We sell assembly equipment from a catalogue to machine builders. They ask for a fixtured screw tightening module, fed with screws by air, that bolts to a robot and tightens one screw at a time.

1. **Screws:** M6 socket head cap screws, 16 to 20 mm long, heads 10 mm across. They arrive through a hose of 12 mm bore. The next screw must be able to arrive while the last is being tightened.
2. **Tightening:** 12.5 N m all day, 35 N m peak, 950 rpm. Torque and angle are measured in the module.
3. **Bit stroke:** 500 mm/s, and 290 N on the screw at 6 bar. Air varies from 4 to 6 bar.
4. **Reach:** the bit goes at least 40 mm past the nose. On at least one side, the nose works with the bit's axis 25 mm from a wall 60 mm high.
5. **Size, without hoses and cables:** at most 850 mm long with the bit back; bit axis at most 110 mm from the mounting face; at most 8 kg.
6. **Robot plate:** four M6 threads on 200 x 56 mm, and two 6 mm dowels on diagonally opposite corners, each 15 mm inside the pattern lengthwise.
7. **Attitude and duty:** pointing down or tilted as far as level; a screw every 5 seconds, two shifts a day.
8. **Set-up:** the hose can leave in steps of 45 degrees, up to 90 degrees each way. A fitter changes to a prepared spare bit without tools.
9. **Supply:** the customer's tightening controller gives 230 V three-phase through one tool cable. Metal housings round live parts are earthed. Bit back, bit forward and screw arrived are reported at 24 V through one plug.
10. **Volume and price:** 300 a year. This is a premium product; accuracy and service life come before cost.
11. **Shop:** we machine, grind, fabricate and assemble in house, and buy castings, forgings, mouldings, prints, sheet metal, gears, springs, heat treatment, plating and electronics from regular suppliers.

The designer's answer:

Heights run along the bit from the jaw tip, with the carriage back.

**1. Forces that size the module**

Three cases matter: 290 N of thrust, 35 N m of reaction about the bit, and a spring cycle every 5 seconds. The reach needs 40 mm past the nose. I give the bit a 135 mm stroke, from 90 mm behind the jaw tip to 45 mm past it, so that a whole screw fits ahead of the parked bit.

**2. The cylinder goes beside the driver**

In line, a 262 mm cylinder behind a driver that ends at 727 mm makes 989 mm, over the limit of 850. Side by side, the module is 749 mm long.

- A 25 mm bore has 491 mm2, so it pushes 196 N at 4 bar and 295 N at 6 bar.
- Its axis lies 47.5 mm from the bit. The driver's radius is 22 mm and the cylinder nut's corners reach 23.7 mm, which leaves 1.8 mm as they pass.
- The offset costs a moment of 290 N x 47.5 mm = 13.8 N m. Over the 50.5 mm guide block that is 273 N. The 35 N m reaction across the 20 mm rail is 1,750 N. A size 20 guide rated at 17.8 kN takes both.
- The rod ends in a floating head in a T-slot, so a small offset between cylinder and rail doesn't bend the rod.
- Two M8 screws meet at 135 mm of the cylinder's 140 mm stroke and set the depth.

**3. Keeping spindle and nose in line**

Nose plate, rail and cylinder plate stand on one aluminium base, 14 mm thick. The rail lies against a milled shoulder, and two set screws push the guide block against a wall in the carriage. Dowels place the nose plate and driver plate. A bronze bush in the nose guides the 7 mm bit with 0.1 mm of play.

**4. Getting the next screw under the bit**

A fixed side tube is simplest. At 29 degrees to the bit, its 10.4 mm bore cuts an opening 10.4 / sin 29° = 21.5 mm long into the bit's way, about as long as a screw, which could tip there or rub on the turning bit.

I use a swinging arm instead. Its toe lies across the bit's way. The advancing bit pushes the toe 9.5 mm aside, about 100 mm below the pivot, so the arm turns about 5.5 degrees; its stop is at 10. The next screw waits in the arm, on top of the jaw holders, until the bit is back.

The arm must also close when the module is level. Its spring has 1.2 mm wire, a mean diameter of 6.4 mm and 7 active coils, so 11.5 N/mm. Pressed 3.7 mm it gives 43 N, and on a 7 mm lever 0.30 N m. The arm's weight, an estimated 0.25 kg at 32 mm, asks for 0.08 N m.

**5. Jaws that hold the screw and let the bit through**

Two spring-shut halves have a 6.3 mm throat, which guides the M6 thread and stops the head. Ramps along the parting edges let head and bit push them open. Each spring gives 35 N, 17 mm above the pivot: 0.6 N m. The jaws open across the arm's plane, which leaves three sides slim. They are hardened tool steel, pinned to separate holders, so a worn jaw is replaced alone.

**6. Turning and measuring in a 44 mm driver**

A direct motor would need 12.5 N m, 17 times what the chosen 38 mm motor gives all day. One planetary stage of ratio 18.8, with an 18-tooth sun of module 0.5, needs a ring of 320 teeth, 160 mm across. Two stages share one 60-tooth ring: (1 + 60/18)² = 18.8.

- All day: 0.75 x 18.8 = 14.1 N m before gear losses. Peak: 2.2 x 18.8 = 41 N m.
- Speed: 950 x 18.8 = 17,800 rpm, against the motor's 18,000. The rotor's front bearing is rated for 30,000.
- At 35 N m each output planet carries 8.08 N m / 3 / 4.5 mm = 598 N at the sun, about 260 MPa at the tooth root by Lewis. Suns and planets are case-hardened.
- The front bearing passes the bit's thrust to a shoulder in the gear housing.

The ring gear is also the torque sensor. The output stage's teeth hang on six webs 1 mm thick, with shear gauges on two. A magnetic encoder on the rotor reads angle.

**7. Changing bit and hose direction**

The nose latches with three balls under a sprung collar, and so does the bit string. The fitter unplugs the sensor, takes off the nose, then pulls the bit string out forward. Torque passes through hexagons; the thread only keeps the bit in.

The nose sits in a sleeve with five holes, 45 degrees apart. One dog-point screw locks it. The sleeve turns about the bit's axis, so the bit stays in line.

**Making 300 a year**

- Tooling for castings or mouldings would spread over few pieces, and many pieces carry accurate bores. Nearly all are turned or milled from stock.
- Frame plates and motor housings: 6061 aluminium, anodised, with fits and earth contacts on the driver left bare.
- Gear housing, ring gear, jaw holders and latch parts: 42CrMo4. Bit and jaws: O1 tool steel.
- The base's rail seat and locating holes are cut in one set-up.
- The plug bridge is printed in PA12 powder, because it holds a socket clear of the board in an awkward shape.

**Bought parts, leads and air**

- Bought: cylinder, rail and block, motor, encoder, gauges, bearings, needle cages, sensors, connectors and fasteners.
- A 5 mm lead, with a plug part of the way along, carries motor power inside the driver. The gauge lead lies in an open groove, so the motor housing must be pushed on without turning.
- Three sensor leads meet at a distributor with one M12 plug.
- Two throttles set the cylinder's speed. The robot's hose carrier must leave the feed hose a free loop.

**Assembly and service**

1. Build the driver from the front: output stage, calibrated ring gear, first stage, rotor, stator, rear housing.
2. Plug its leads through the rear hatch, then slide the brass band and rear ring over it and screw each to the end cap for its earth.
3. Fit rail, block and cylinder to the base. Lower the carriage over block and rod head, push it to its datum and tighten.
4. Add driver, coupling, nose plate, bit string and nose.
5. Grease the guide from the rear, with the carriage forward.

**Check against the brief**

The model that follows still lacks the larger cylinder named below; that holds up its release, and so do the buyer's answer on 35 N m, the drive measurements at 12.5 N m and the jaw springs' fatigue life.

- **Screws and feeding:** the passage is 10.4 mm, widening to 11.5 mm at the outlet. The 12 mm connector, with a 12.6 mm barb, fits the hose. Reliable tipping of 16 and 20 mm screws, and their arrival with the bit forward, are to be tested.
- **12.5 N m, 950 rpm:** not shown yet. The gears must keep 89 per cent of the torque, and the motor has only 1 per cent of speed in hand; gear losses, loaded speed and motor heat are to be measured before release. The 4.95 mm bit tip works at 5.3 x 12,500 / 4.95³ = 546 MPa.
- **35 N m peak:** the driver reaches it only if the gears keep 85 per cent of the torque, also to be measured, but the bit misses it as a working torque. Fully plastic shear is 35,000 / (21.2 x 4.95 / 3) = 1,000 MPa, near the hardened steel's limit. Regular work there needs larger screws and tooling. Question to the buyer: may the 35 N m apply to the driver alone, since even a class 12.9 M6 screw is usually tightened to only about 17 N m?
- **Torque and angle:** both are measured; accuracy is to be tested by calibration.
- **290 N at 6 bar:** missed when level. The cylinder's 295 N leaves only 5 N for friction, and its seals usually take 5 to 10 per cent, at least 15 N; pointing down, the carriage's weight helps, which is to be tested. A 32 mm bore gives 804 x 0.6 = 482 N, which a regulator can bring down to what the screw needs; its place beside the driver has to be worked out again: the nut's corners must stay within 47.5 - 22 = 25.5 mm of its axis, and the switch bands and their leads must clear a thicker barrel.
- **500 mm/s:** to be tested at 4 bar.
- **Reach:** met, 45 mm.
- **Wall at 25 mm:** met on three sides; jaws fully open reach 23.6 mm.
- **Length and axis:** met with the 25 mm cylinder, 749 of 850 mm and 98 of 110 mm; to be checked again with the larger one.
- **Mass:** estimated 6.5 kg, to be weighed.
- **Robot plate:** met; four M6 screws on 200 x 56 mm, two 6 mm dowels 15 mm inside opposite corners.
- **Attitude:** the arm closes when level, but a hose pull of (0.30 - 0.08) / 0.0555 = 4 N can then open it. If the hose is found to pull harder, the arm needs a stronger spring. Feeding screws when level is to be tested.
- **Duty:** to be tested. The jaw springs are the weak spot: about 830 MPa at an estimated 3.5 degrees for each screw, but 1,200 MPa at their 10 degree stops, which they must not reach every cycle. Their fatigue life between 630 and 830 MPa has to be worked out, and the springs resized if it falls short.
- **Hose direction and bit change:** met; the holes reach 90 degrees each way, and both latches open by hand. Turning the nose needs a hexagon key.
- **Supply and signals:** met; one tool socket takes the 230 V three-phase, and one five-pin M12 plug the three 24 V signals.
- **Earth:** met in the design, and to be tested on each driver. Screws with toothed washers bond end cap, rear housing and motor housing. The brass band and the anodised rear ring cover the hatch, where a loose 230 V core could make them live, so each has its own M3 screw and toothed washer, on bare metal, to the end cap, where the earth lead ends.
- **300 a year:** suits the processes chosen. Price is not costed.
- **Shop:** met; gears, springs, the print, electronics, hardening and coatings are bought, as are the catalogue parts; the other pieces are machined in house.

design.py (build123d, millimetres) builds the pieces and their assembly, and ends with product, the parts list, where each made piece names the folder of its shop programs. Its other words: bodies: what moves as one, the first standing still; joins: how the copies of a body hold; joints: a tree, each at 0 in the pose drawn; stops: copies that meet at the end of a range; couples: gears, screws, belts and cables; followers: pushed along until they touch; springs: their two ends; cables: drawn only; order: each copy with the way it comes from, and how far; show: about six seconds of the product at work; stands: false if it is held, hung or bolted down; mounted: what a wall, door or bench holds; comes_out: pulls right out; planet: wheels on a carrier; part_of: the larger machine; yearly: how many are made in a year; spec: the ratings, loads, sizes and flows of such a product; drives: what moves each axis; tools: tool points with their payload. Part 1 of 4:

FILE: design.py
"""Blow-fed screw tightening module with one spindle, a swinging feed arm and spring jaws.

Stations (names ending in _Z) run along the bit, upward from the jaw tip. +x points from the bit to the base.
"""
from dataclasses import dataclass
from math import acos, cos, degrees, pi, radians, sin, tan

from build123d import *


X, Y, Z = Vector(1, 0, 0), Vector(0, 1, 0), Vector(0, 0, 1)
LOW = (Align.CENTER, Align.CENTER, Align.MIN)
HIGH = (Align.CENTER, Align.CENTER, Align.MAX)
SIDES = (-1, 1)
SLIP = 0.05  # comes off a shaft that slides into its bore
PRESS, SEAT = 0.02, 0.01  # interference of dowels, and of bearing rings
LEAD_IN = 0.3  # chamfer at the mouth of a reamed or tapped hole

# ISO metric screws by size: coarse pitch, clearance hole, cap head, key, counterbore and its depth
PITCH = {2: 0.4, 2.5: 0.45, 3: 0.5, 4: 0.7, 5: 0.8, 6: 1, 8: 1.25}
CLEAR = {2: 2.2, 2.5: 2.9, 3: 3.4, 4: 4.5, 5: 5.5, 6: 6.6}
CAP_HEAD = {2: 3.8, 2.5: 4.5, 3: 5.5, 4: 7, 5: 8.5, 6: 10}
KEY = {2: 1.5, 2.5: 2, 3: 2.5, 4: 3, 5: 4, 6: 5}
COUNTERBORE = {5: (10, 5.5), 6: (11, 6.5)}
SUNK_HEAD = 2.24  # ISO 10642: head over thread diameter


def C(size):
    return "chamfer", size


def R(size):
    return "radius", size


class Turned:
    """A turned shape: (diameter, station, edge) along its outside and its bore, front to rear. Its origin is its front face."""

    def __init__(self, outside, bore=()):
        self.z, self.length = outside[0][1], outside[-1][1] - outside[0][1]
        self.outside = [(d, z - self.z, *edge) for d, z, *edge in outside]
        self.bore = [(d, z - self.z, *edge) for d, z, *edge in bore] or [(0, 0), (0, self.length)]


@dataclass
class Holes:
    """Like holes. at: (mouth, way in) of each; kind: drill, flat, ream or tap; depth: of the full diameter or thread."""

    name: str
    kind: str
    d: float
    at: list
    depth: float
    through: bool = False
    counterbore: tuple = None
    countersink: float = None
    pitch: float = None
    point: float = 140

    def __post_init__(self):
        self.at = [(Vector(p), Vector(way).normalized()) for p, way in self.at]
        if self.kind == "tap":
            self.pitch = self.pitch or PITCH[self.d]
        self.drill_d = {"tap": round((self.d - (self.pitch or 0)) * 20) / 20, "ream": round(self.d - 0.2, 1)}.get(self.kind, self.d)
        self.drill_depth = self.depth + (0 if self.through else {"tap": 2 * (self.pitch or 0), "ream": 0.6}.get(self.kind, 0))
        lead_in = self.d + 2 * LEAD_IN if self.kind in ("ream", "tap") and not self.counterbore else 0
        self.mouth = lead_in if self.countersink is None else self.countersink


def along(way, *points):
    return [(p, way) for p in points]


def polar(radius, angle, z=0):
    return Vector(radius * cos(radians(angle)), radius * sin(radians(angle)), z)


def radial(radius, angles, *heights):
    return [(polar(radius, a, z), polar(-1, a)) for a in angles for z in heights]


def point_of(d, angle=140):
    """Length of a drill's point."""
    return d / 2 / tan(radians(angle / 2))


# ---------------------------------------------------------------- frame
BASE_X, BASE_T, BASE_W = 84, 14, 75
BASE_Z, BASE_L = 155, 375
CYLINDER_X = 47.5  # cylinder and stop screws lie on this line
STROKE = 135
CARRIER_Y, CARRIER_Z, CARRIER_PITCH, CARRIER_PIN_IN = 28, 268.5, 200, 15  # four M6 and two 6 mm dowels to the robot
CARRIER_SINK = 4
ADAPTER_PLATE_Z = (209, 521)  # two M8 for a mounting plate
LEAD_GROOVE_W, LEAD_GROOVE_DEPTH = 2, 3  # grips the arm sensor's lead

RAIL_Z, RAIL_L, RAIL_W, RAIL_H, RAIL_PITCH, RAIL_SINK = 217, 264, 20, 17.5, 75, 8.5  # size 20 profile rail, standard series, drilled to order
RAIL_SEAT_T, RAIL_SEAT_R = 2, 2  # the rail lies in a milled seat, against its -y shoulder
RAIL_X = BASE_X + RAIL_SEAT_T
RAIL_SCREWS_Z = [RAIL_Z + RAIL_L / 2 + (k - 1.5) * RAIL_PITCH for k in range(4)]
RAIL_STOP_L, RAIL_STOP_W, RAIL_STOP_T = 21, 17, 4
RAIL_STOP_Y = (RAIL_W + RAIL_STOP_W) / 2
RAIL_STOPS_Z = (244.5, 424)  # the rear one lies under the carriage
BLOCK_Z, BLOCK_L, BLOCK_W, BLOCK_H, BLOCK_GAP, BLOCK_CAP = 416, 50.5, 44, 30, 4.6, 16
BLOCK_HOLES, BLOCK_THREAD_L = [(s * 16, t * 18) for s in SIDES for t in SIDES], 6  # size 20 guide block, standard series: M5 on 32 x 36
BLOCK_X, SEAL_SCREWS = RAIL_X - BLOCK_H, [(-20, s * 15.5) for s in SIDES]
NIPPLE_X, NIPPLE_DEPTH = -23.5, 6  # greased from the rear with the carriage forward

NOSE_T, NOSE_R, NOSE_W, NOSE_KNEE_X = 17, 26, 62, 46
FOOT_X, FOOT_L, FOOT_SCREW_Y = 69, 31, 23
FOOT_SCREW_Z = (NOSE_T + FOOT_L) / 2
NOSE_SCREW_Y, NOSE_PIN_Y = 12, 24
NOSE_BORE, NOSE_SEAT_D, SLEEVE_FLANGE_D, SLEEVE_FLANGE_T = 32, 38, 37.5, 4
INDEX_Z, INDEX_SIDE, INDEX_ANGLES, INDEX_DOG = 164, 90, (-90, -45, 0, 45, 90), 4
STOP_Z, STOP_HEAD, STOP_L = 210, 5.3, 45
HEAD_SOCKET, HEAD_SOCKET_THREAD, HEAD_SOCKET_FLANGE, HEAD_PLUG_L = (30, 19), 10, 3, 32  # the arm sensor's M8 plug comes off with the head

POST_Z, POST_T, POST_W, POST_SCREW_Y = 500, 12, 34, 10.5
JUNCTION_Z, JUNCTION_L, JUNCTION_H, JUNCTION_W = 488, 50, 24, 16  # the sensors' distributor, flush with the base's far edge
JUNCTION_Y, SENSOR_PORT_X, SENSOR_PORT_PITCH = (BASE_W - JUNCTION_W) / 2, 69, 16
SENSOR_PORTS_Z = [JUNCTION_Z + JUNCTION_L / 2 + k * SENSOR_PORT_PITCH for k in (-1, 0, 1)]
JUNCTION_SCREWS = [(JUNCTION_Y, z + SENSOR_PORT_PITCH / 2) for z in SENSOR_PORTS_Z[:2]]
M8_THREAD_L, M8_ROOM_L, ELBOW_H, ELBOW_L = 6.5, 7, 13, 18  # IEC 61076-2-104 M8 plugs

# ---------------------------------------------------------------- carriage
CARRIAGE_X, CARRIAGE_H, CARRIAGE_W = 36, 38, 58
CARRIAGE_Z, CARRIAGE_L = 371, 81
PLATE_T, PLATE_R, PILOT_D = 17, 24, 26
PLATE_SCREW_Y, PLATE_PIN_Y = 11, 19.5
CHANNEL_Y = (-BLOCK_W / 2, BLOCK_W / 2 + 1)  # the -y wall is the datum, and two set screws in the other push the guide block against it
PUSH_SCREW_X, PUSH_SCREWS_Z = 63, [BLOCK_Z + s * 15 for s in SIDES]
FLANGE_SCREWS = [(-17, 0), (15.5, -15.5), (15.5, 15.5)]
FLANGE_PIN = (17, 0)
COUPLER_Z, COUPLER_L, COUPLER_H = CARRIAGE_Z + CARRIAGE_L, 17, 19.5
COUPLER_SCREW_X, COUPLER_SCREW_Y = 10, 20
T_SLOT_Z, T_SLOT_T, T_HEAD_D, T_NECK_D, T_FLOAT = 5, 5, 18, 15, 0.5
T_SLOT_W, T_THROAT_W = T_HEAD_D + 2 * T_FLOAT, T_NECK_D + T_FLOAT
FLOATING_FLATS, FLOATING_FLATS_Z = 14, T_SLOT_T + 2

# ---------------------------------------------------------------- round air cylinder with M27 x 2 ends
BARREL_D, BORE_D, CAP_D, CAP_L, CYLINDER_THREAD, CYLINDER_END_L = 26.5, 25, 32, 15, 27, 25
CYLINDER_Z, CYLINDER_L, CYLINDER_STROKE = POST_Z + POST_T, 212, 140
ROD_D, ROD_PITCH, ROD_Z, ROD_THREAD_L, PISTON_L = 10, 1.25, 460, 22, 34
PORT_D, PORT_Y = 9.73, 14.5  # G1/8 on the far side
PORTS_Z = (CYLINDER_Z + CAP_L / 2, CYLINDER_Z + CYLINDER_L - CAP_L / 2)
BIG_NUT_AF, BIG_NUT_T = 41, 13.5
BANDS_Z, BAND_L, BAND_W, BAND_REACH, SWITCH_W, SWITCH_Y = (540, 697), 24, 14, 23.5, 5, 19
STRAP_L, STRAP_T, BAND_SLIT, BAND_BOSS_X = 14, 0.8, 5.4, 10

# ---------------------------------------------------------------- head
PASSAGE_D = 10.4  # passage and jaws take ISO 4762 M6 screws, 16 to 20 long
HEAD_Z, BIT_WAY_D, SPIGOT_D = 38.5, 8, 24
HEAD_NECK_D, HEAD_D, HEAD_CONE_Z = 25, 37, (105, 127)
EAR_TOP_Z, EAR_T, EAR_W, EAR_BLANK_D = 62, 21, 42, 48
BLADE_T, TAIL_FLAT_Y, TAIL_FLAT_Z = 5, 10, 80
TOE_X, TOE_Z = 6, 46  # the arm's toe lies on the floor of its slot, across the bit's way
ARM_SLOT_W, ARM_SLOT_R, ARM_SLOT_STEPS = 15.5, 5, ((TOE_X, 63), (-5, 77))  # floor x and end station of each step
WINDOW_Z, WINDOW_L, WINDOW_W = 127, 21, 5
HEAD_BORE_D, BUSH_D, BUSH_Z, BUSH_L = 18, 11, 88, 22
HEAD_KEY_R = 15.25
COLLAR_Z, COLLAR_L, COLLAR_D, SLEEVE_D = BASE_Z + NOSE_T, 14, 43, 30
HEAD_END_Z = COLLAR_Z + COLLAR_L
HEAD_BALL, HEAD_BALL_Z, HEAD_BALL_ANGLES, HEAD_RELEASE = 4, 176, (0, 120, 240), 3.3
COLLAR_LAND_Z, HEAD_RING_Z, RING_GROOVE_D, RING_GROOVE_W = (174.5, 177.5), 183.5, 28.6, 1.1
SLEEVE_RING_Z, RING_ROOM_D = 169, 39  # a second ring holds the index sleeve in the nose plate; both have room to spread over the sleeve

JAW_L, JAW_D, JAW_TIP_D, JAW_SPIGOT_D, JAW_SPIGOT_L = 17, 34, 10, 20, 7.5
JAW_BORE, JAW_THROAT_L, JAW_SEAT_ANGLE, JAW_RAMP_ANGLE = 6.3, 10, 35, 45  # bit and screw head open the jaws on flat ramps along the parting edges
JAW_PIN_X, JAW_PIN_Z, JAW_PIN_D = 7.6, 21, 2.5
LEDGE_Z, FUNNEL_D, FUNNEL_X = 37.5, 19, -2  # the funnel leans toward the arm, so that its rim lies 2 beyond the passage
JAW_PIVOT_Y, JAW_PIVOT_Z, JAW_SWING, PIVOT_D = 16, 54, 10, 4
BLADE_Y, TAIL_Y, TAIL_Z, TAIL_W, TAIL_R = (11.5, 20.5), (14, 22), (65, 77), 16, 2
JAW_SPRING_Z, JAW_SPRING_Y, JAW_SPRING_SEAT_D, JAW_PLUG = 71, (5, 17), 7, 8
HEEL_L = 8  # each blade shuts on the floor of its slot, which centres the jaws

# The arm's sizes run along its own bore (s) from where that crosses the bit, and across it toward the bit (t).
ARM_ANGLE, ARM_CROSS_Z, ARM_SWING = 29, 31.5, 10
ARM_D, ARM_SEAT_D, WING_W, WING_R = 15, 13, 34, 6
ARM_HEAD_S, ARM_END_S, TUBE_END_S, CONNECTOR_END_S = 77, 125.5, 113.5, 169
ARM_PIVOT_S, ARM_PIVOT_T, LUG_W, LUG_SPAN, LUG_GAP, TONGUE_W = 113.5, 24.5, 11, 20, 12.3, 12
PAD_T, TONGUE_T = 16.8, 19  # the pad meets the tongue at full swing
ARM_SPRING_S, ARM_SPRING_T, SPRING_POCKET_D = 120.5, (7.6, 23), 8.5
FOOT_R, FOOT_END_S = 106, 26  # the foot ends on an arc about the pivot
OUTLET_D, OUTLET_S = 11.5, 22  # the passage widens in the foot, where a screw's head tilts as its tip turns into the funnel
TUBE_KEY_W, TUBE_KEY_L = 13.5, 3  # two flats clock the feed tube in a slot of the arm head
TUBE_SCREW_S, TUBE_FLAT_Y, TUBE_FLAT_L = 105, 6.1, 4  # a set screw on a sunk flat keeps it in
FORK_T, FORK_SCREW_Y, CONNECTOR_D, CONNECTOR_NECK_D, CONNECTOR_MOUTH_D = 3, 11.5, 12, 11.6, 11.4
CONNECTOR_COLLAR_D, CONNECTOR_COLLAR_S, BARB_D, BARB_S = 14, 132, 12.6, (148, 152)
SENSOR_S, SENSOR_Y, SENSOR_FLOOR_T, SENSOR_EYE_S, SENSOR_SCREW, SENSOR_CORNER = (80, 98), 8, 3, 86, (11.5, 92.5), 2.2
SADDLE_Z, SADDLE_L, SADDLE_T, SADDLE_ANGLE = 135, 19.5, 3, 62
SADDLE_SCREW_ANGLES, SADDLE_SCREWS_Z = (135, 225), (140.5, 149)
ARM_FRAME = Pos(0, 0, ARM_CROSS_Z) * Rot(0, -ARM_ANGLE, 0)


def on_arm(t, s, y=0):
    return (ARM_FRAME * Pos(t, y, s)).position


def in_arm(x, z):
    p = (ARM_FRAME.inverse() * Pos(x, 0, z)).position
    return p.X, p.Z


ARM_ALONG, ARM_ACROSS = on_arm(0, 1) - on_arm(0, 0), on_arm(1, 0) - on_arm(0, 0)
ARM_PIVOT = on_arm(ARM_PIVOT_T, ARM_PIVOT_S)

# ---------------------------------------------------------------- bit string
# Torque passes either way from hexagon to hexagon: output adapter, bit adapter, bit. The sleeve's thread only keeps the bit in.
# The weakest place is the tip. It works at 545 MPa under the rated 12.5 N m, and yields through at 40 N m; ISO 2351-3 proves a 5 mm bit with 35.8 N m.
BIT_Z, BIT_D = 90, 7
BIT_HEX, BIT_HEX_L, BIT_TIP_D, BIT_TIP_L, BIT_RUN_OUT, BIT_CONE_ANGLE = 4.95, 5, 5.7, 7.6, 2, 30  # for the 5 mm socket of an M6 screw
BIT_SEAT_Z, BIT_DRIVE_Z, BIT_END_Z, BIT_HEAD_D, BIT_DRIVE_AF = 342.7, 345, 356, 8, 7
BIT_SLEEVE_Z, BIT_SLEEVE_D, WRENCH_HOLE_Z = 305, 9.5, 315
BIT_THREAD, BIT_PITCH, BIT_RELIEF_Z, BIT_THREAD_Z = 9, 0.5, 333, (334, 343)
SOCKET_Z, SOCKET_D, SOCKET_BORE, SOCKET_HEX_Z, SOCKET_AF = 326, 14, 11, 346, 9.5
OUTPUT_D, OUTPUT_END_Z = 15, 370.5
OUTPUT_FLANGE_D, OUTPUT_SHOULDER_Z = 17, 340.5
BIT_COLLAR_Z, BIT_COLLAR_L, BIT_COLLAR_D, BIT_RELEASE = 325, 17, 20, 3.6
BIT_BALL, BIT_BALL_Z, BIT_BALL_ANGLES, BIT_LAND_Z = 2, 330.3, (90, 210, 330), (328.4, 331.5)
BALL_RELIEF_D, BALL_CAM_ANGLE = 15.1, 30  # the cone before the collar's land pushes a fallen ball back in
SQUARE, SQUARE_L = 9.5, 12  # ISO 1174 3/8 inch drive square
SQUARE_Z = OUTPUT_END_Z - SQUARE_L
CROSS_PIN_Z = SQUARE_Z + SQUARE_L / 2

# ---------------------------------------------------------------- driver: outside
FLANGE_Z, FLANGE_T, FLANGE_R, FLANGE_BLANK_D = CARRIAGE_Z + PLATE_T, 9, 20.5, 56
GEARCASE_D, DRIVER_D, SEAM_Z = 39, 44, 499
QUARTERS, PIN_WRENCH_Z, CASE_PIN_Z = (0, 90, 180, 270), 410, 463
SEAM_SCREW_Z, SEAM_SCREW_ANGLES = 509, (15, 75, 135, 315)  # the motor housing is pushed on without turning, so the transducer's lead stays straight
WAIST_D, CASE_SCREW_Z, CASE_SCREW_ANGLES = 42, 643, (0, 90, 270)
DIMPLE_Z, DIMPLE_ANGLES = 632, (199, 211)
BUTTON_Z, BUTTON_D, BUTTON_SEAT_R, LAMP_Z, LAMP_ANGLES = 651, 12, 17.8, 657.5, (164, 196)
BRASS_Z, BRASS_END_Z, BAND_BORE = 661, 692, 40
BRASS_SCREWS = ((180, 680), (270, 677))
CAP_Z, DRIVER_END_Z, END_CAP_D = 711.5, 727, 39

# ---------------------------------------------------------------- driver: inside
SHAFT_D, SHAFT_BODY_D, SEAL_Z, SEAL_D, SEAL_T = 12, 15, 377, 22, 7
B6901, B6803, B685, B698 = (12, 24, 6), (17, 26, 5), (5, 11, 5), (8, 19, 6)  # bore, outside, width
FRONT_BEARING_Z, REAR_BEARING_Z, PILOT_BEARING_Z, MOTOR_BEARING_Z, TAIL_BEARING_Z = 398, 454, 461, 512.5, 635
NECK_BORE, NECK_BORE_Z = 23, (406, 441)
MODULE, SUN, PLANET, RING, BACKLASH, PLANET_ANGLES = 0.5, 18, 21, 60, 0.05, (0, 120, 240)
STAGE_RATIO, PLANET_R = 1 + RING / SUN, MODULE * (SUN + PLANET) / 2
SUN_D, PLANET_D, SUN_NECK_D = MODULE * (SUN + 2), MODULE * (PLANET + 2), 7.5
GEAR_BORE, BEARING_PLATE_Z, RING_Z, SHIELD_Z, GEARCASE_END_Z, SHIELD_END_Z = 35, 452, 466, 505.5, 519, 522
CAGE_D, CAGE_Z, CAGE_WINDOW_Z, CAGE_END_Z = 27.5, 460, (466, 482), 486
WINDOW_CUTTER_D, WINDOW_CUTTER_R = 25, 16.6
PLANET_PIN_D, PLANET_BORE, NEEDLE_L, WIDE_PLANET_L, NARROW_PLANET_L = 4, 7, 7, 14.8, 7.3
DISC_Z, DISC_END_Z, THRUST_D, THRUST_T, END_PLAY = 491, 496, 8, 0.5, 0.1  # each planet runs between hardened washers, or a washer and its pin's head
WIDE_PLANET_Z, NARROW_PLANET_Z = (z + THRUST_T + END_PLAY for z in (CAGE_WINDOW_Z[0], DISC_END_Z))
PIN_HEAD_Z, PIN_HEAD_D, PIN_HEAD_T = NARROW_PLANET_Z + NARROW_PLANET_L + END_PLAY, 8.5, 1

# The ring gear is the torque transducer. Three lugs at its rear hold it in the housing, at 70 MPa under 35 N m. The output stage's teeth hang on six webs,
# which carry 60 / 78 of the spindle's torque at 40 MPa; shear gauges on two of them make a full bridge that gives 0.8 mV/V.
RING_LUG_Z, RING_LUG_W, RING_LUG_D, RING_LUG_ANGLES, RING_RELIEF_D, RING_ROOT_R = 501, 8, 38.8, (105, 225, 345), 33.8, 1
RING_FREE_D, WEB_D, WEB_BORE, WEB_Z, WEB_RAMP, WEB_HOLE_D = 34.7, 33.4, 31.4, (482.5, 495.5), 0.8, 10
GAUGE_Z, GAUGE_L, GAUGE_SPAN, GAUGE_T = sum(WEB_Z) / 2, 8, 18, 0.3
LEAD_ANGLE, LEAD_SLOT_W, RING_SLOT_R, LEAD_SLOT_R, FLAT_LEAD_R = 45, 5, 16.95, 17.6, 18  # way of the transducer's flat lead; silicone beds it in the housing's slot, and keeps the gears' grease from the motor

STATOR_Z, STATOR_L, STATOR_D, STATOR_BORE, WINDING_L, WINDING_D, ROTOR_D = 534, 86, 38, 20, 8, 33, 19.2
WINDING_SLEEVE = (WINDING_D + 0.1, 35, WINDING_L + 3)  # bore, outside, length: parts each end winding from the housing and the 5 V lead
MOTOR_LEAD_D, MOTOR_LEAD_R, MOTOR_LEAD_ANGLE = 5, 14, 315
REAR_Z, WALL_Z, ENCODER_Z, ENCODER_L, ENCODER_D, ENCODER_SCREW_R = 633, 642, 646, 9, 20, 8
LEAD_WAYS = ((LEAD_ANGLE, LEAD_SLOT_W, 13), (MOTOR_LEAD_ANGLE, MOTOR_LEAD_D + 1, 11.3))  # angle, width, floor: open slots, so that no plug is threaded through a hole
HATCH_X, HATCH_Z = 6, (662, 699)  # all leads are plugged through this opening; brass band and rear ring then slide over it
REAR_BORE, TRAY_Z, TRAY_END_Z, TRAY_X, CAP_SCREW_Z, CAP_SCREW_ANGLES = 34, 668, 700, -3, 705, (0, 120)
TOOL_SOCKET_Z, TOOL_SOCKET_THREAD = 717, 22
EARTH_STUD, LUG_T, LUG_L, LUG_BARREL_D, EARTH_WASHER_T = polar(13.6, 62, TRAY_END_Z), 0.75, 9, 3.3, 0.4
BOND_ANGLE, BOND_Z, BOND_SEAT_D = 90, 653, 6.5  # screws with toothed washers bond end cap, rear housing and motor housing
SHELL_BOND_ANGLE, SHELL_BONDS_Z = 225, (677, CAP_SCREW_Z)  # and two more bond brass band and rear ring to the end cap
BOARD_L, BOARD_W, BOARD_T, BOARD_R, BOARD_SCREW_Y = 31, 32, 1.6, 1, 13
BOARD_Z = TRAY_Z + BOARD_L / 2
BOARD_PLUGS = {"transducer": 9, "encoder": 0.2, "panel": -9}  # across the board's front edge
PLUG_AT, PLUG_SIZE, PLUG_Z, PLUG_L, PLUG_NOSE_L, PLUG_SOCKET_L = (6.7, -3.6), (8, 10), 680, 10, 6, 16  # the motor's plug and socket, over the board
BRIDGE_W, BRIDGE_FOOT_T, BRIDGE_SPAN, DECK_X, PANEL_Z, PANEL_T, PANEL_RIM = 5.2, 2.5, 20.8, (1.4, 2.6), 684.5, 1.6, 1.8

# Compression springs: wire, outside, active coils, free length, fitted length
ARM_SPRING = (1.2, 7.6, 7, 19.1, ARM_SPRING_T[1] - ARM_SPRING_T[0])
JAW_SPRING = (1, 6.6, 5.5, 15.3, JAW_SPRING_Y[1] - JAW_SPRING_Y[0])
COLLAR_SPRING = (0.8, 15.9, 2, 16.5, OUTPUT_SHOULDER_Z - BIT_LAND_Z[1])


# ================================================================ features that the pieces share
def half_section(shape):
    corners = shape.outside + shape.bore[::-1]
    with BuildSketch(Plane.XZ) as section:
        Polygon(*[(d / 2, z) for d, z, *_ in corners][::-1 if shape.outside[0][0] < shape.bore[0][0] else 1], align=None)
        for d, z, *edge in corners:
            for kind, size in edge:
                (chamfer if kind == "chamfer" else fillet)(section.vertices().sort_by_distance((d / 2, z, 0))[0], size)
    return section.sketch


def drill(*groups):
    """Cuts each group of holes into the part being built."""
    for h in groups:
        wall = [(h.d, -0.5)]
        if h.mouth:
            wall = [(h.mouth, -0.5), (h.mouth, 0), (h.d, (h.mouth - h.d) / 2)]
        if h.counterbore:
            wall = [(h.counterbore[0], -0.5), h.counterbore, (h.d, h.counterbore[1])]
        wall.append((h.d, h.depth + 0.5 * h.through))
        if h.drill_depth > h.depth:
            wall += [(h.drill_d, h.depth), (h.drill_d, h.drill_depth)]
        tip = wall[-1][1] + (0 if h.through or h.kind == "flat" else point_of(h.drill_d, h.point))
        with BuildPart(mode=Mode.PRIVATE) as cutter:
            with BuildSketch(Plane.XZ):
                Polygon((0, -0.5), *[(d / 2, z) for d, z in wall], (0, tip), align=None)
            revolve(axis=Axis.Z)
        with Locations(*[Plane(p, z_dir=way).location for p, way in h.at]):
            add(cutter.part, mode=Mode.SUBTRACT)


def flank(teeth, inner, outer, thickness):
    """Points (radius, half angle) up the involute flank of a 20 degree tooth."""
    pitch, involute = MODULE * teeth / 2, lambda a: tan(a) - a
    base = pitch * cos(radians(20))
    start = max(base, inner)
    half = lambda r: degrees(thickness / 2 / pitch + involute(radians(20)) - involute(acos(min(base / r, 1))))
    return [(r, half(r)) for r in (start + (outer - start) * k for k in (0, 0.4, 1))]


def gear_outline(teeth, internal=False):
    """A spur gear with a tooth on +x, or the room inside a ring gear."""
    pitch = MODULE * teeth / 2
    inner, outer = (pitch - 0.85 * MODULE, pitch + 1.25 * MODULE) if internal else (pitch - 1.25 * MODULE, pitch + MODULE)
    side = flank(teeth, inner, outer, pi * MODULE / 2 + (BACKLASH if internal else -BACKLASH))
    with BuildSketch() as gear:
        with BuildLine():
            for k in range(teeth):
                a = 360 * k / teeth
                for s in SIDES:
                    ThreePointArc(*[polar(r, a + s * half) for r, half in side])
                    if side[0][0] > inner:
                        Line(polar(inner, a + s * side[0][1]), polar(side[0][0], a + s * side[0][1]))
                Line(polar(outer, a - side[-1][1]), polar(outer, a + side[-1][1]))
                Line(polar(inner, a + side[0][1]), polar(inner, a + 360 / teeth - side[0][1]))
        make_face()
    return gear.sketch


def cut_teeth(teeth, start, end):
    with BuildSketch(Plane.XY.offset(start)) as gaps:
        Circle(MODULE * (teeth + 4) / 2)
        add(gear_outline(teeth), mode=Mode.SUBTRACT)
    extrude(gaps.sketch, end - start, mode=Mode.SUBTRACT)


def cut_flats(count, across, start, end):
    """Flats round a shaft, the first one facing +y."""
    with Locations((0, 0, start)), PolarLocations(across / 2, count, start_angle=90):
        Box(across, 2 * across, end - start, align=(Align.MIN, Align.CENTER, Align.MIN), mode=Mode.SUBTRACT)


def cut_slot(angle, width, floor, start, end):
    """A slot along a ring's rim."""
    with Locations((0, 0, start)), PolarLocations(floor, 1, start_angle=angle):
        Box(DRIVER_D / 2, width, end - start, align=(Align.MIN, Align.CENTER, Align.MIN), mode=Mode.SUBTRACT)


def block(x, y, z, mode=Mode.ADD):
    with Locations((sum(x) / 2, sum(y) / 2, sum(z) / 2)):
        Box(abs(x[1] - x[0]), abs(y[1] - y[0]), abs(z[1] - z[0]), mode=mode)


def both(width):
    return -width / 2, width / 2


def turned_part(shape, *holes):
    with BuildPart() as part:
        revolve(half_section(shape), Axis.Z)
        drill(*holes)
    return part.part


# ================================================================ frame
def on_base(y, z, x=0):
    return x, y, z - BASE_Z


CARRIER_SCREWS = [(s * CARRIER_Y, CARRIER_Z + k * CARRIER_PITCH) for s in SIDES for k in (0, 1)]
CARRIER_PINS = [(CARRIER_Y, CARRIER_Z + CARRIER_PIN_IN), (-CARRIER_Y, CARRIER_Z + CARRIER_PITCH - CARRIER_PIN_IN)]
FOOT_SCREWS = [(s * FOOT_SCREW_Y, BASE_Z + FOOT_SCREW_Z) for s in SIDES]
NOSE_SCREWS = [(s * NOSE_SCREW_Y, BASE_Z + NOSE_T / 2) for s in SIDES]
NOSE_PINS = [(s * NOSE_PIN_Y, BASE_Z + NOSE_T / 2) for s in SIDES]
POST_SCREWS = [(s * POST_SCREW_Y, POST_Z + POST_T / 2) for s in SIDES]
POST_PINS = [(0, POST_Z + POST_T / 2)]
BASE_HOLES = [
    Holes("foot screws", "tap", 5, along(X, *[on_base(*p) for p in FOOT_SCREWS]), BASE_T, True),
    Holes("rail screws", "tap", 5, along(X, *[on_base(0, z, RAIL_SEAT_T) for z in RAIL_SCREWS_Z]), BASE_T - RAIL_SEAT_T, True),
    Holes("rail stop screws", "tap", 4, along(X, *[on_base(RAIL_STOP_Y, z, RAIL_SEAT_T) for z in RAIL_STOPS_Z]), 8),
    Holes("mounting plate screws", "tap", 8, along(X, *[on_base(0, z) for z in ADAPTER_PLATE_Z]), BASE_T, True),
    Holes("carrier screws", "drill", CLEAR[6], along(X, *[on_base(*p) for p in CARRIER_SCREWS]), BASE_T, True, (COUNTERBORE[6][0], CARRIER_SINK)),
    Holes("carrier dowels", "ream", 6 - PRESS, along(X, *[on_base(*p) for p in CARRIER_PINS]), BASE_T, True),
    Holes("plate dowels", "ream", 5 - PRESS, along(X, *[on_base(*p) for p in NOSE_PINS + POST_PINS]), 8),
    Holes("plate screws", "drill", CLEAR[6], along(-X, *[on_base(*p, BASE_T) for p in NOSE_SCREWS + POST_SCREWS]), BASE_T, True, COUNTERBORE[6]),
    Holes("junction screws", "tap", 3, along(X, *[on_base(*p) for p in JUNCTION_SCREWS]), 9),
]
RAIL_SEATS = [  # y and z of the rail's seat, and of the rail stops' beside it
    ((-RAIL_W / 2, RAIL_W / 2 + 0.5), (RAIL_Z - BASE_Z - RAIL_SEAT_R, RAIL_Z - BASE_Z + RAIL_L + RAIL_SEAT_R)),
    *[((0, RAIL_W / 2 + RAIL_STOP_W + 0.5), [z - BASE_Z + end for end in both(RAIL_STOP_L + 1)]) for z in RAIL_STOPS_Z]]


def make_base():
    with BuildPart() as base:
        Box(BASE_T, BASE_W, BASE_L, align=(Align.MIN, Align.CENTER, Align.MIN))
        chamfer(base.edges().filter_by(Axis.X), 1)
        block(((BASE_T - LEAD_GROOVE_W) / 2, (BASE_T + LEAD_GROOVE_W) / 2), (BASE_W / 2 - LEAD_GROOVE_DEPTH, BASE_W / 2), (0, BASE_L), Mode.SUBTRACT)
        with BuildSketch(Plane.YZ):
            for y, z in RAIL_SEATS:
                with Locations((y[0], z[0])):
                    RectangleRounded(y[1] - y[0], z[1] - z[0], RAIL_SEAT_R, align=Align.MIN)
        extrude(amount=RAIL_SEAT_T, mode=Mode.SUBTRACT)
        drill(*BASE_HOLES)
    return base.part


RAIL_STOP_HOLES = [Holes("screw", "drill", CLEAR[4], along(-Z, (0, 0, RAIL_STOP_T)), RAIL_STOP_T, True, countersink=4 * SUNK_HEAD)]


def make_rail_stop():
    with BuildPart() as stop:
        with BuildSketch():
            RectangleRounded(RAIL_STOP_L, RAIL_STOP_W, 1)
        extrude(amount=RAIL_STOP_T)
        drill(*RAIL_STOP_HOLES)
    return stop.part


NOSE_HOLES = [
    Holes("stop screw", "tap", 8, along(-Z, (CYLINDER_X, 0, NOSE_T)), NOSE_T, True),
    Holes("head socket", "tap", HEAD_SOCKET_THREAD, along(Z, (*HEAD_SOCKET, 0)), NOSE_T, True, pitch=0.75),
    Holes("base screws", "tap", 6, along(-X, *[on_base(*p, BASE_X) for p in NOSE_SCREWS]), 14),
    Holes("base dowels", "ream", 5, along(-X, *[on_base(*p, BASE_X) for p in NOSE_PINS]), 9),
    Holes("foot screws", "drill", CLEAR[5], along(X, *[on_base(*p, FOOT_X) for p in FOOT_SCREWS]), BASE_X - FOOT_X, True, COUNTERBORE[5]),
    Holes("index screw", "tap", 6, radial(NOSE_R + 0.3, [INDEX_SIDE], INDEX_Z - BASE_Z), NOSE_R - NOSE_BORE / 2 + 0.3, True),
]
NOSE_SEAT = Turned([(NOSE_SEAT_D, 0), (NOSE_SEAT_D, SLEEVE_FLANGE_T), (NOSE_BORE + 1, SLEEVE_FLANGE_T), (NOSE_BORE, SLEEVE_FLANGE_T + 0.5), (NOSE_BORE, SLEEVE_RING_Z - BASE_Z),
                    (RING_ROOM_D, SLEEVE_RING_Z - BASE_Z), (RING_ROOM_D, NOSE_T)])


def make_nose_plate():
    knee = Vector(NOSE_KNEE_X, NOSE_W / 2)
    touch = polar(NOSE_R, degrees(acos(knee.X / knee.length) + acos(NOSE_R / knee.length)))
    with BuildPart() as plate:
        with BuildSketch():
            with BuildLine():
                Polyline(touch, knee, (BASE_X, knee.Y), (BASE_X, -knee.Y), (knee.X, -knee.Y), (touch.X, -touch.Y))
                ThreePointArc((touch.X, -touch.Y), (-NOSE_R, 0), touch)
            make_face()
        extrude(amount=NOSE_T)
        block((FOOT_X, BASE_X), both(NOSE_W), (NOSE_T, FOOT_L))
        revolve(half_section(NOSE_SEAT), Axis.Z, mode=Mode.SUBTRACT)
        drill(*NOSE_HOLES)
    return plate.part


def upright(radius, height, thickness, bore):
    """A plate with a round crown about its bore, standing on x = height."""
    with BuildPart() as plate:
        with BuildSketch():
            Circle(radius)
            Rectangle(height, 2 * radius, align=(Align.MIN, Align.CENTER))
            Circle(bore / 2, mode=Mode.SUBTRACT)
        extrude(amount=thickness)
        chamfer([e for e in plate.edges().filter_by(GeomType.CIRCLE) if abs(e.radius - bore / 2) < 0.01], LEAD_IN)
    return plate.part


POST_H, POST_BORE = BASE_X - CYLINDER_X, CYLINDER_THREAD + 0.2
POST_HOLES = [
    Holes("base screws", "tap", 6, along(-X, *[(POST_H, y, POST_T / 2) for y, _ in POST_SCREWS]), 14),
    Holes("base dowel", "ream", 5, along(-X, (POST_H, 0, POST_T / 2)), 9),
]


def make_cylinder_plate():
    with BuildPart() as plate:
        add(upright(POST_W / 2, POST_H, POST_T, POST_BORE))
        drill(*POST_HOLES)
    return plate.part


# ================================================================ carriage
CHANNEL_X = BLOCK_X - CARRIAGE_X
CARRIAGE_HOLES = [
    Holes("guide block screws", "drill", CLEAR[5], along(X, *[(0, y, BLOCK_Z + z - CARRIAGE_Z) for y, z in BLOCK_HOLES]), CHANNEL_X, True, COUNTERBORE[5]),
    Holes("driver plate dowels", "ream", 4 - PRESS, along(X, *[(0, s * PLATE_PIN_Y, PLATE_T / 2) for s in SIDES]), 6),
    Holes("driver plate screws", "drill", CLEAR[6], along(-X, *[(CHANNEL_X, s * PLATE_SCREW_Y, PLATE_T / 2) for s in SIDES]), CHANNEL_X, True, COUNTERBORE[6]),
    Holes("push screws", "tap", 4, along(-Y, *[(PUSH_SCREW_X - CARRIAGE_X, CARRIAGE_W / 2, z - CARRIAGE_Z) for z in PUSH_SCREWS_Z]), CARRIAGE_W / 2 - CHANNEL_Y[1], True),
    Holes("stop screw", "tap", 8, along(Z, (CYLINDER_X - CARRIAGE_X, 0, 0)), 27),
    Holes("coupler screws", "tap", 5, along(-Z, *[(COUPLER_SCREW_X, s * COUPLER_SCREW_Y, CARRIAGE_L) for s in SIDES]), 10.5),
]


def make_carriage():
    with BuildPart() as carriage:
        Box(CARRIAGE_H, CARRIAGE_W, CARRIAGE_L, align=(Align.MIN, Align.CENTER, Align.MIN))
        block((CHANNEL_X, CARRIAGE_H), CHANNEL_Y, (0, CARRIAGE_L), Mode.SUBTRACT)
        drill(*CARRIAGE_HOLES)
    return carriage.part


PLATE_HOLES = [
    Holes("flange screws", "drill", CLEAR[4], along(-Z, *[(*p, PLATE_T) for p in FLANGE_SCREWS]), PLATE_T, True),
    Holes("flange dowel", "ream", 4, along(-Z, (*FLANGE_PIN, PLATE_T)), 6),
    Holes("carriage screws", "tap", 6, along(-X, *[(CARRIAGE_X, s * PLATE_SCREW_Y, PLATE_T / 2) for s in SIDES]), 13.5),
    Holes("carriage dowels", "ream", 4, along(-X, *[(CARRIAGE_X, s * PLATE_PIN_Y, PLATE_T / 2) for s in SIDES]), 7),
]


def make_driver_plate():
    with BuildPart() as plate:
        add(upright(PLATE_R, CARRIAGE_X, PLATE_T, PILOT_D))
        drill(*PLATE_HOLES)
    return plate.part


COUPLER_HOLES = [Holes("carriage screws", "drill", CLEAR[5], along(-Z, *[(COUPLER_SCREW_X, s * COUPLER_SCREW_Y, COUPLER_L) for s in SIDES]), COUPLER_L, True, COUNTERBORE[5])]


def make_rod_coupler():
    with BuildPart() as coupler:
        Box(COUPLER_H, CARRIAGE_W, COUPLER_L, align=(Align.MIN, Align.CENTER, Align.MIN))
        chamfer(coupler.edges().filter_by(Axis.Z).group_by(Axis.X)[0], 1)
        block((0, COUPLER_H), both(T_SLOT_W), (T_SLOT_Z, T_SLOT_Z + T_SLOT_T), Mode.SUBTRACT)
        block((0, COUPLER_H), both(T_THROAT_W), (T_SLOT_Z, COUPLER_L), Mode.SUBTRACT)
        drill(*COUPLER_HOLES)
    return coupler.part


T_HEAD_Z, LOCK_NUT_Z = COUPLER_Z + T_SLOT_Z + SLIP, COUPLER_Z + COUPLER_L + 1
FLOATING_HEAD = Turned(
    [(T_HEAD_D, T_HEAD_Z, C(0.5)), (T_HEAD_D, T_HEAD_Z + T_SLOT_T - 2 * SLIP), (T_NECK_D, T_HEAD_Z + T_SLOT_T - 2 * SLIP), (T_NECK_D, LOCK_NUT_Z, C(0.3))],
    [(ROD_D, T_HEAD_Z), (ROD_D, LOCK_NUT_Z)])


def make_floating_head():
    with BuildPart() as head:
        revolve(half_section(FLOATING_HEAD), Axis.Z)
        cut_flats(2, FLOATING_FLATS, FLOATING_FLATS_Z, FLOATING_HEAD.length)
    return head.part


# ================================================================ head
INDEX_SLEEVE = Turned(
    [(SLEEVE_FLANGE_D, BASE_Z, C(0.3)), (SLEEVE_FLANGE_D, BASE_Z + SLEEVE_FLANGE_T), (NOSE_BORE - SLIP, BASE_Z + SLEEVE_FLANGE_T), (NOSE_BORE - SLIP, SLEEVE_RING_Z, C(0.5)),
     (RING_GROOVE_D, SLEEVE_RING_Z), (RING_GROOVE_D, SLEEVE_RING_Z + RING_GROOVE_W), (SLEEVE_D - SLIP, SLEEVE_RING_Z + RING_GROOVE_W),
     (SLEEVE_D - SLIP, HEAD_RING_Z), (RING_GROOVE_D, HEAD_RING_Z), (RING_GROOVE_D, HEAD_RING_Z + RING_GROOVE_W), (SLEEVE_D - SLIP, HEAD_RING_Z + RING_GROOVE_W), (SLEEVE_D - SLIP, HEAD_END_Z, C(0.3))],
    [(SPIGOT_D, BASE_Z, C(0.5)), (SPIGOT_D, HEAD_END_Z)])
INDEX_SLEEVE_HOLES = [
    Holes("index holes", "drill", INDEX_DOG + 0.1, radial(NOSE_BORE / 2, [INDEX_SIDE + a for a in INDEX_ANGLES], INDEX_Z - BASE_Z), 4.2, True),
    Holes("ball seats", "drill", HEAD_BALL - 0.1, radial(SLEEVE_D / 2, HEAD_BALL_ANGLES, HEAD_BALL_Z - BASE_Z), 3.2, True, (HEAD_BALL + 0.1, 2.6)),
    Holes("head key", "drill", 3.1, along(Z, (HEAD_KEY_R, 0, 0)), 2.5),
]


def make_index_sleeve():
    return turned_part(INDEX_SLEEVE, *INDEX_SLEEVE_HOLES)


HEAD_COLLAR = Turned(
    [(COLLAR_D, COLLAR_Z, C(0.5)), (COLLAR_D, HEAD_END_Z, C(1))],
    [(32.6, COLLAR_Z), (32.6, COLLAR_LAND_Z[0], R(0.5)), (SLEEVE_D + 0.1, COLLAR_LAND_Z[0], C(0.5)), (SLEEVE_D + 0.1, COLLAR_LAND_Z[1]), (35, COLLAR_LAND_Z[1], R(0.5)),
     (35, HEAD_RING_Z - HEAD_RELEASE), (RING_ROOM_D, HEAD_RING_Z - HEAD_RELEASE, R(0.5)), (RING_ROOM_D, HEAD_END_Z, C(0.3))])


def make_head_collar():
    return turned_part(HEAD_COLLAR)


HEAD_GROOVE_D, HEAD_GROOVE_W = SLEEVE_D - 2 * HEAD_BALL, 3.7
HEAD_BODY = Turned(
    [(EAR_BLANK_D, HEAD_Z), (EAR_BLANK_D, EAR_TOP_Z), (HEAD_NECK_D, EAR_TOP_Z), (HEAD_NECK_D, HEAD_CONE_Z[0], R(30)), (HEAD_D, HEAD_CONE_Z[1], R(10)), (HEAD_D, BASE_Z, C(0.3)),
     (SPIGOT_D - SLIP, BASE_Z), (SPIGOT_D - SLIP, HEAD_BALL_Z - HEAD_GROOVE_W / 2), (HEAD_GROOVE_D, HEAD_BALL_Z - HEAD_GROOVE_W / 2), (HEAD_GROOVE_D, HEAD_BALL_Z + HEAD_GROOVE_W / 2),
     (SPIGOT_D - SLIP, HEAD_BALL_Z + HEAD_GROOVE_W / 2), (SPIGOT_D - SLIP, HEAD_END_Z, C(1))],
    [(BIT_WAY_D, HEAD_Z), (BIT_WAY_D, BUSH_Z - 2 - point_of(BUSH_D - 0.2 - BIT_WAY_D)), (BUSH_D - 0.2, BUSH_Z - 2), (BUSH_D - 0.2, BUSH_Z - 1), (BUSH_D, BUSH_Z - 1), (BUSH_D, BUSH_Z + BUSH_L),
     (HEAD_BORE_D, BUSH_Z + BUSH_L), (HEAD_BORE_D, HEAD_END_Z, C(0.5))])
HEAD_HOLES = [
    Holes("jaw pivots", "ream", PIVOT_D - PRESS, along(X, *[(-EAR_T / 2, s * JAW_PIVOT_Y, JAW_PIVOT_Z - HEAD_Z) for s in SIDES]), EAR_T, True),
    Holes("jaw spring seats", "flat", JAW_SPRING_SEAT_D, radial(TAIL_FLAT_Y, (90, 270), JAW_SPRING_Z - HEAD_Z), TAIL_FLAT_Y - JAW_SPRING_Y[0]),
    Holes("saddle screws", "tap", 3, radial(HEAD_D / 2, SADDLE_SCREW_ANGLES, *[z - HEAD_Z for z in SADDLE_SCREWS_Z]), 6),
    Holes("head key", "ream", 3 - PRESS, along(-Z, (HEAD_KEY_R, 0, BASE_Z - HEAD_Z)), 5.7),
]


def make_head_body():
    ear_top = EAR_TOP_Z - HEAD_Z
    with BuildPart() as head:
        revolve(half_section(HEAD_BODY), Axis.Z)
        for s in SIDES:
            block((s * EAR_T / 2, s * EAR_BLANK_D), both(EAR_BLANK_D), (0, ear_top), Mode.SUBTRACT)
            block(both(EAR_BLANK_D), (s * EAR_W / 2, s * EAR_BLANK_D), (0, ear_top), Mode.SUBTRACT)
            block(both(BLADE_T), (s * TAIL_FLAT_Y, s * EAR_W), (0, ear_top), Mode.SUBTRACT)
            block(both(HEAD_NECK_D), (s * TAIL_FLAT_Y, s * EAR_W), (ear_top, TAIL_FLAT_Z - HEAD_Z), Mode.SUBTRACT)
        for floor, end in ARM_SLOT_STEPS:
            with BuildSketch(Plane.YZ.offset(floor)):
                with Locations((0, end - HEAD_Z)):
                    RectangleRounded(ARM_SLOT_W, 2 * (end - HEAD_Z), ARM_SLOT_R, align=(Align.CENTER, Align.MAX))
            extrude(amount=-HEAD_D, mode=Mode.SUBTRACT)
        with BuildSketch(Plane.XZ):
            with Locations((0, WINDOW_Z - HEAD_Z)):
                SlotOverall(WINDOW_L, WINDOW_W, rotation=90)
        extrude(amount=HEAD_D, both=True, mode=Mode.SUBTRACT)
        drill(*HEAD_HOLES)
    return head.part


GUIDE_BUSH = Turned(
    [(BUSH_D - 0.5, BUSH_Z), (BUSH_D + 0.03, BUSH_Z + 1), (BUSH_D + 0.03, BUSH_Z + BUSH_L), (15, BUSH_Z + BUSH_L), (15, BUSH_Z + BUSH_L + 2, C(0.3))],
    [(BIT_D + 0.1, BUSH_Z), (BIT_D + 0.1, BUSH_Z + BUSH_L + 2, C(1))])


def make_guide_bush():
    return turned_part(GUIDE_BUSH)


JAW_END_Z, JAW_ROOT_R = JAW_L + JAW_SPIGOT_L, 0.5
JAW_STEP = (PASSAGE_D - JAW_BORE) / 2
JAW_SEAT_Z = JAW_THROAT_L + JAW_STEP / tan(radians(JAW_SEAT_ANGLE))

JAW = Turned(
    [(JAW_TIP_D, 0), (14, 7), (JAW_D, JAW_L - 1), (JAW_D, JAW_L), (JAW_SPIGOT_D - SLIP, JAW_L, R(JAW_ROOT_R)), (JAW_SPIGOT_D - SLIP, JAW_END_Z - 0.2, C(0.5))],
    [(JAW_BORE, 0), (JAW_BORE, JAW_THROAT_L), (PASSAGE_D, JAW_SEAT_Z), (PASSAGE_D, JAW_END_Z - 0.2, C(0.5))])
JAW_RAMP = [(JAW_BORE / 2, 0), (JAW_BORE / 2, JAW_THROAT_L), (PASSAGE_D / 2, JAW_SEAT_Z), (JAW_BORE / 2, JAW_SEAT_Z + JAW_STEP)]  # tangent to throat and seat, then running out
JAW_HOLES = [Holes("spring pins", "drill", JAW_PIN_D, along(Y, *[(s * JAW_PIN_X, 0, JAW_PIN_Z) for s in SIDES]), 8, True)]


def make_jaw():
    with BuildPart() as jaw:
        revolve(half_section(JAW), Axis.Z, 180)
        for s in SIDES:
            facing = 90 - s * (90 - JAW_RAMP_ANGLE)
            with BuildSketch(Plane((0, 0, 0), x_dir=polar(1, facing), z_dir=polar(1, facing - 90))):
                Polygon((0, 0), *JAW_RAMP, (0, JAW_RAMP[-1][1]), align=None)
            extrude(amount=s * PASSAGE_D, mode=Mode.SUBTRACT)
        drill(*JAW_HOLES)
    return jaw.part


JAW_SEAT = Turned([(JAW_SPIGOT_D + 2 * JAW_ROOT_R, JAW_L), (JAW_SPIGOT_D, JAW_L + JAW_ROOT_R), (JAW_SPIGOT_D, JAW_END_Z)])
FUNNEL = [(PASSAGE_D + 0.4, 0, JAW_SPIGOT_L), (FUNNEL_D, FUNNEL_X, LEDGE_Z - JAW_L)]  # diameter, x and z of its two ends


def holder_holes(side):
    return [
        Holes("pivot", "ream", PIVOT_D + SLIP, along(-X, (BLADE_W / 2, side * JAW_PIVOT_Y, JAW_PIVOT_Z - JAW_L)), BLADE_W, True),
        Holes("spring pins", "drill", JAW_PIN_D, along(-side * Y, *[(s * JAW_PIN_X, side * JAW_D / 2, JAW_PIN_Z - JAW_L) for s in SIDES]), 11.5, True),
        Holes("spring plug", "tap", JAW_PLUG, along(-side * Y, (0, side * TAIL_Y[1], JAW_SPRING_Z - JAW_L)), TAIL_Y[1] - TAIL_Y[0], True),
    ]


HOLDER_L, HOLDER_TAIL, HOLDER_END, BLADE_W = LEDGE_Z - JAW_L, TAIL_Z[0] - JAW_L, TAIL_Z[1] - JAW_L, BLADE_T - 0.1


def make_left_jaw_holder():
    with BuildPart() as holder:
        with BuildSketch() as half:
            Circle(JAW_D / 2)
            Rectangle(JAW_D / 2, JAW_D / 2, align=(Align.MAX, Align.MIN))
            split(bisect_by=Plane.XZ, keep=Keep.BOTTOM)
            fillet(half.vertices().sort_by_distance((-JAW_D, JAW_D))[0], 3)
        extrude(amount=HOLDER_L)
        hollows = [(TAIL_Y[0], HOLDER_TAIL - 1), (BLADE_Y[1], HOLDER_TAIL - 3)]
        with BuildSketch(Plane.YZ) as blade:
            Polygon((TAIL_FLAT_Y, HOLDER_L), (JAW_D / 2 - 0.2, HOLDER_L), (BLADE_Y[1], HOLDER_L + 6), hollows[1], (TAIL_Y[1], HOLDER_TAIL), (TAIL_Y[1], HOLDER_END), (TAIL_Y[0], HOLDER_END), hollows[0],
                    (BLADE_Y[0], HOLDER_TAIL - 6), (TAIL_FLAT_Y, HOLDER_L + HEEL_L), align=None)
            fillet([blade.vertices().sort_by_distance(p)[0] for p in hollows], 4.2)
        extrude(amount=BLADE_W / 2, both=True)
        with BuildSketch(Plane.XZ.offset(-TAIL_Y[1])):
            with Locations((0, (HOLDER_TAIL + HOLDER_END) / 2)):
                RectangleRounded(TAIL_W, HOLDER_END - HOLDER_TAIL, TAIL_R)
        extrude(amount=TAIL_Y[1] - TAIL_Y[0])
        revolve(half_section(JAW_SEAT), Axis.Z, mode=Mode.SUBTRACT)
        for size, x, z in FUNNEL:
            with BuildSketch(Plane.XY.shift_origin((x, 0, 0)).offset(z)):
                Circle(size / 2)
        loft(ruled=True, mode=Mode.SUBTRACT)
        drill(*holder_holes(1))
    return holder.part


def make_right_jaw_holder():
    with BuildPart() as holder:
        add(make_left_jaw_holder())
        mirror(about=Plane.XZ, mode=Mode.REPLACE)
    return holder.part


SADDLE_R, SADDLE_ORIGIN = HEAD_D / 2 + SADDLE_T, Vector(0, 0, SADDLE_Z)
SADDLE_HOLES = [
    Holes("saddle screws", "drill", CLEAR[3], radial(SADDLE_R, SADDLE_SCREW_ANGLES, *[z - SADDLE_Z for z in SADDLE_SCREWS_Z]), SADDLE_T, True, countersink=3 * SUNK_HEAD),
    Holes("arm pivot", "ream", PIVOT_D + SLIP, along(Y, ARM_PIVOT - SADDLE_ORIGIN - Y * TONGUE_W / 2), TONGUE_W, True),
    Holes("spring seat", "flat", SPRING_POCKET_D, along(ARM_ACROSS, on_arm(TONGUE_T, ARM_SPRING_S) - SADDLE_ORIGIN), ARM_SPRING_T[1] - TONGUE_T),
]


def make_arm_holder():
    with BuildPart() as holder:
        with BuildSketch() as section:
            Circle(SADDLE_R)
            Polygon((0, 0), polar(60, 180 - SADDLE_ANGLE), (-60, 0), polar(60, 180 + SADDLE_ANGLE), align=None, mode=Mode.INTERSECT)
            Rectangle(48, TONGUE_W, align=(Align.MAX, Align.CENTER))
            Circle(HEAD_D / 2, mode=Mode.SUBTRACT)
            fillet([v for v in section.vertices() if abs(abs(v.Y) - TONGUE_W / 2) < 0.01 and v.X > -SADDLE_R], 4.5)
        extrude(amount=SADDLE_L)
        split(bisect_by=Plane(on_arm(TONGUE_T, 0) - SADDLE_ORIGIN, z_dir=ARM_ACROSS), keep=Keep.TOP)
        drill(*SADDLE_HOLES)
    return holder.part


def wing_section(plane):
    with BuildSketch(plane) as wing:
        RectangleRounded(ARM_D, WING_W, WING_R)
    return wing.sketch


ARM_HEAD_L, LUG_S = ARM_END_S - ARM_HEAD_S, ARM_PIVOT_S - ARM_HEAD_S
ARM_HEAD_HOLES = [
    Holes("tube and connector seat", "ream", ARM_SEAT_D, along(-Z, (0, 0, ARM_HEAD_L)), ARM_HEAD_L, True),
    Holes("fork screws", "tap", 4, along(-Z, *[(0, s * FORK_SCREW_Y, ARM_HEAD_L) for s in SIDES]), 7),
    Holes("pivot", "ream", PIVOT_D - PRESS, along(-Y, (ARM_PIVOT_T, LUG_SPAN / 2, LUG_S)), LUG_SPAN, True),
    Holes("spring seat", "flat", SPRING_POCKET_D, along(-X, (PAD_T, 0, ARM_SPRING_S - ARM_HEAD_S)), PAD_T - ARM_SPRING_T[0]),
    Holes("sensor eye", "drill", 4, along(-Y, (0, SENSOR_Y, SENSOR_EYE_S - ARM_HEAD_S)), 2.5, True),
    Holes("tube screw", "tap", 3, along(-Y, (0, WING_W / 2, TUBE_SCREW_S - ARM_HEAD_S)), (WING_W - ARM_SEAT_D) / 2, True),
    Holes("sensor screw", "tap", 2.5, along(X, (SENSOR_FLOOR_T, SENSOR_SCREW[0], SENSOR_SCREW[1] - ARM_HEAD_S)), ARM_D / 2 - SENSOR_FLOOR_T, True),
]


def make_arm_head():
    with BuildPart() as arm:
        extrude(wing_section(Plane.XY), ARM_HEAD_L)
        with BuildSketch(Plane.XZ):
            with Locations((ARM_PIVOT_T, LUG_S)):
                Circle(LUG_W / 2)
                Rectangle(ARM_PIVOT_T, LUG_W, align=(Align.MAX, Align.CENTER))
        extrude(amount=LUG_SPAN / 2, both=True)
        block((PAD_T, 2 * ARM_PIVOT_T), both(LUG_GAP), (0, ARM_HEAD_L), Mode.SUBTRACT)
        block((0, PAD_T), both(LUG_SPAN), (LUG_S, ARM_HEAD_L))
        block(both(ARM_D), both(TUBE_KEY_W), (0, TUBE_KEY_L), Mode.SUBTRACT)
        with BuildSketch(Plane.YZ.offset(SENSOR_FLOOR_T)):
            with Locations((SENSOR_Y, sum(SENSOR_S) / 2 - ARM_HEAD_S)):
                RectangleRounded(WING_W, SENSOR_S[1] - SENSOR_S[0], SENSOR_CORNER, align=(Align.MIN, Align.CENTER))
        extrude(amount=-ARM_D, mode=Mode.SUBTRACT)
        drill(*ARM_HEAD_HOLES)
    return arm.part


FOOT_BLANK_D, TUBE_S, TUBE_SHOULDER_S = 29, 8, ARM_HEAD_S + TUBE_KEY_L
FEED_TUBE = Turned(
    [(FOOT_BLANK_D, TUBE_S), (FOOT_BLANK_D, FOOT_END_S), (ARM_D, FOOT_END_S), (ARM_D, TUBE_SHOULDER_S), (ARM_SEAT_D - SLIP, TUBE_SHOULDER_S), (ARM_SEAT_D - SLIP, TUBE_END_S, C(0.3))],
    [(OUTLET_D, TUBE_S), (OUTLET_D, OUTLET_S), (PASSAGE_D, OUTLET_S + point_of(OUTLET_D - PASSAGE_D)), (PASSAGE_D, TUBE_END_S, C(0.3))])
FEED_TUBE_HOLES = [Holes("sensor eye", "drill", 4.5, along(-Y, (0, ARM_SEAT_D / 2, SENSOR_EYE_S - TUBE_S)), 2, True)]
TUBE_KEY_Z, TUBE_FLAT_Z = (ARM_HEAD_S - 0.2 - TUBE_S, TUBE_SHOULDER_S - TUBE_S), [TUBE_SCREW_S - TUBE_S + z for z in both(TUBE_FLAT_L)]


def make_feed_tube():
    with BuildPart() as tube:
        revolve(half_section(FEED_TUBE), Axis.Z)
        with BuildSketch(Plane.XZ.shift_origin((0, 0, -TUBE_S))):
            Polygon((-ARM_D / 2, 0), in_arm(TOE_X, ARM_CROSS_Z), in_arm(TOE_X, TOE_Z), (ARM_D / 2, FOOT_END_S), (ARM_D / 2 + 1, FOOT_END_S), (ARM_D / 2 + 1, TUBE_END_S),
                    (-ARM_D / 2 - 1, TUBE_END_S), (-ARM_D / 2 - 1, FOOT_END_S), (-ARM_D / 2, FOOT_END_S), align=None)
            with Locations((ARM_PIVOT_T, ARM_PIVOT_S)):
                Circle(FOOT_R, mode=Mode.INTERSECT)
        extrude(amount=ARM_D, both=True, mode=Mode.INTERSECT)
        for s in SIDES:
            block(both(FOOT_BLANK_D), (s * ARM_D / 2, s * ARM_D), (0, FOOT_END_S - TUBE_S), Mode.SUBTRACT)
        cut_flats(2, TUBE_KEY_W - SLIP, *TUBE_KEY_Z)
        cut_flats(1, 2 * TUBE_FLAT_Y, *TUBE_FLAT_Z)
        drill(*FEED_TUBE_HOLES)
    return tube.part
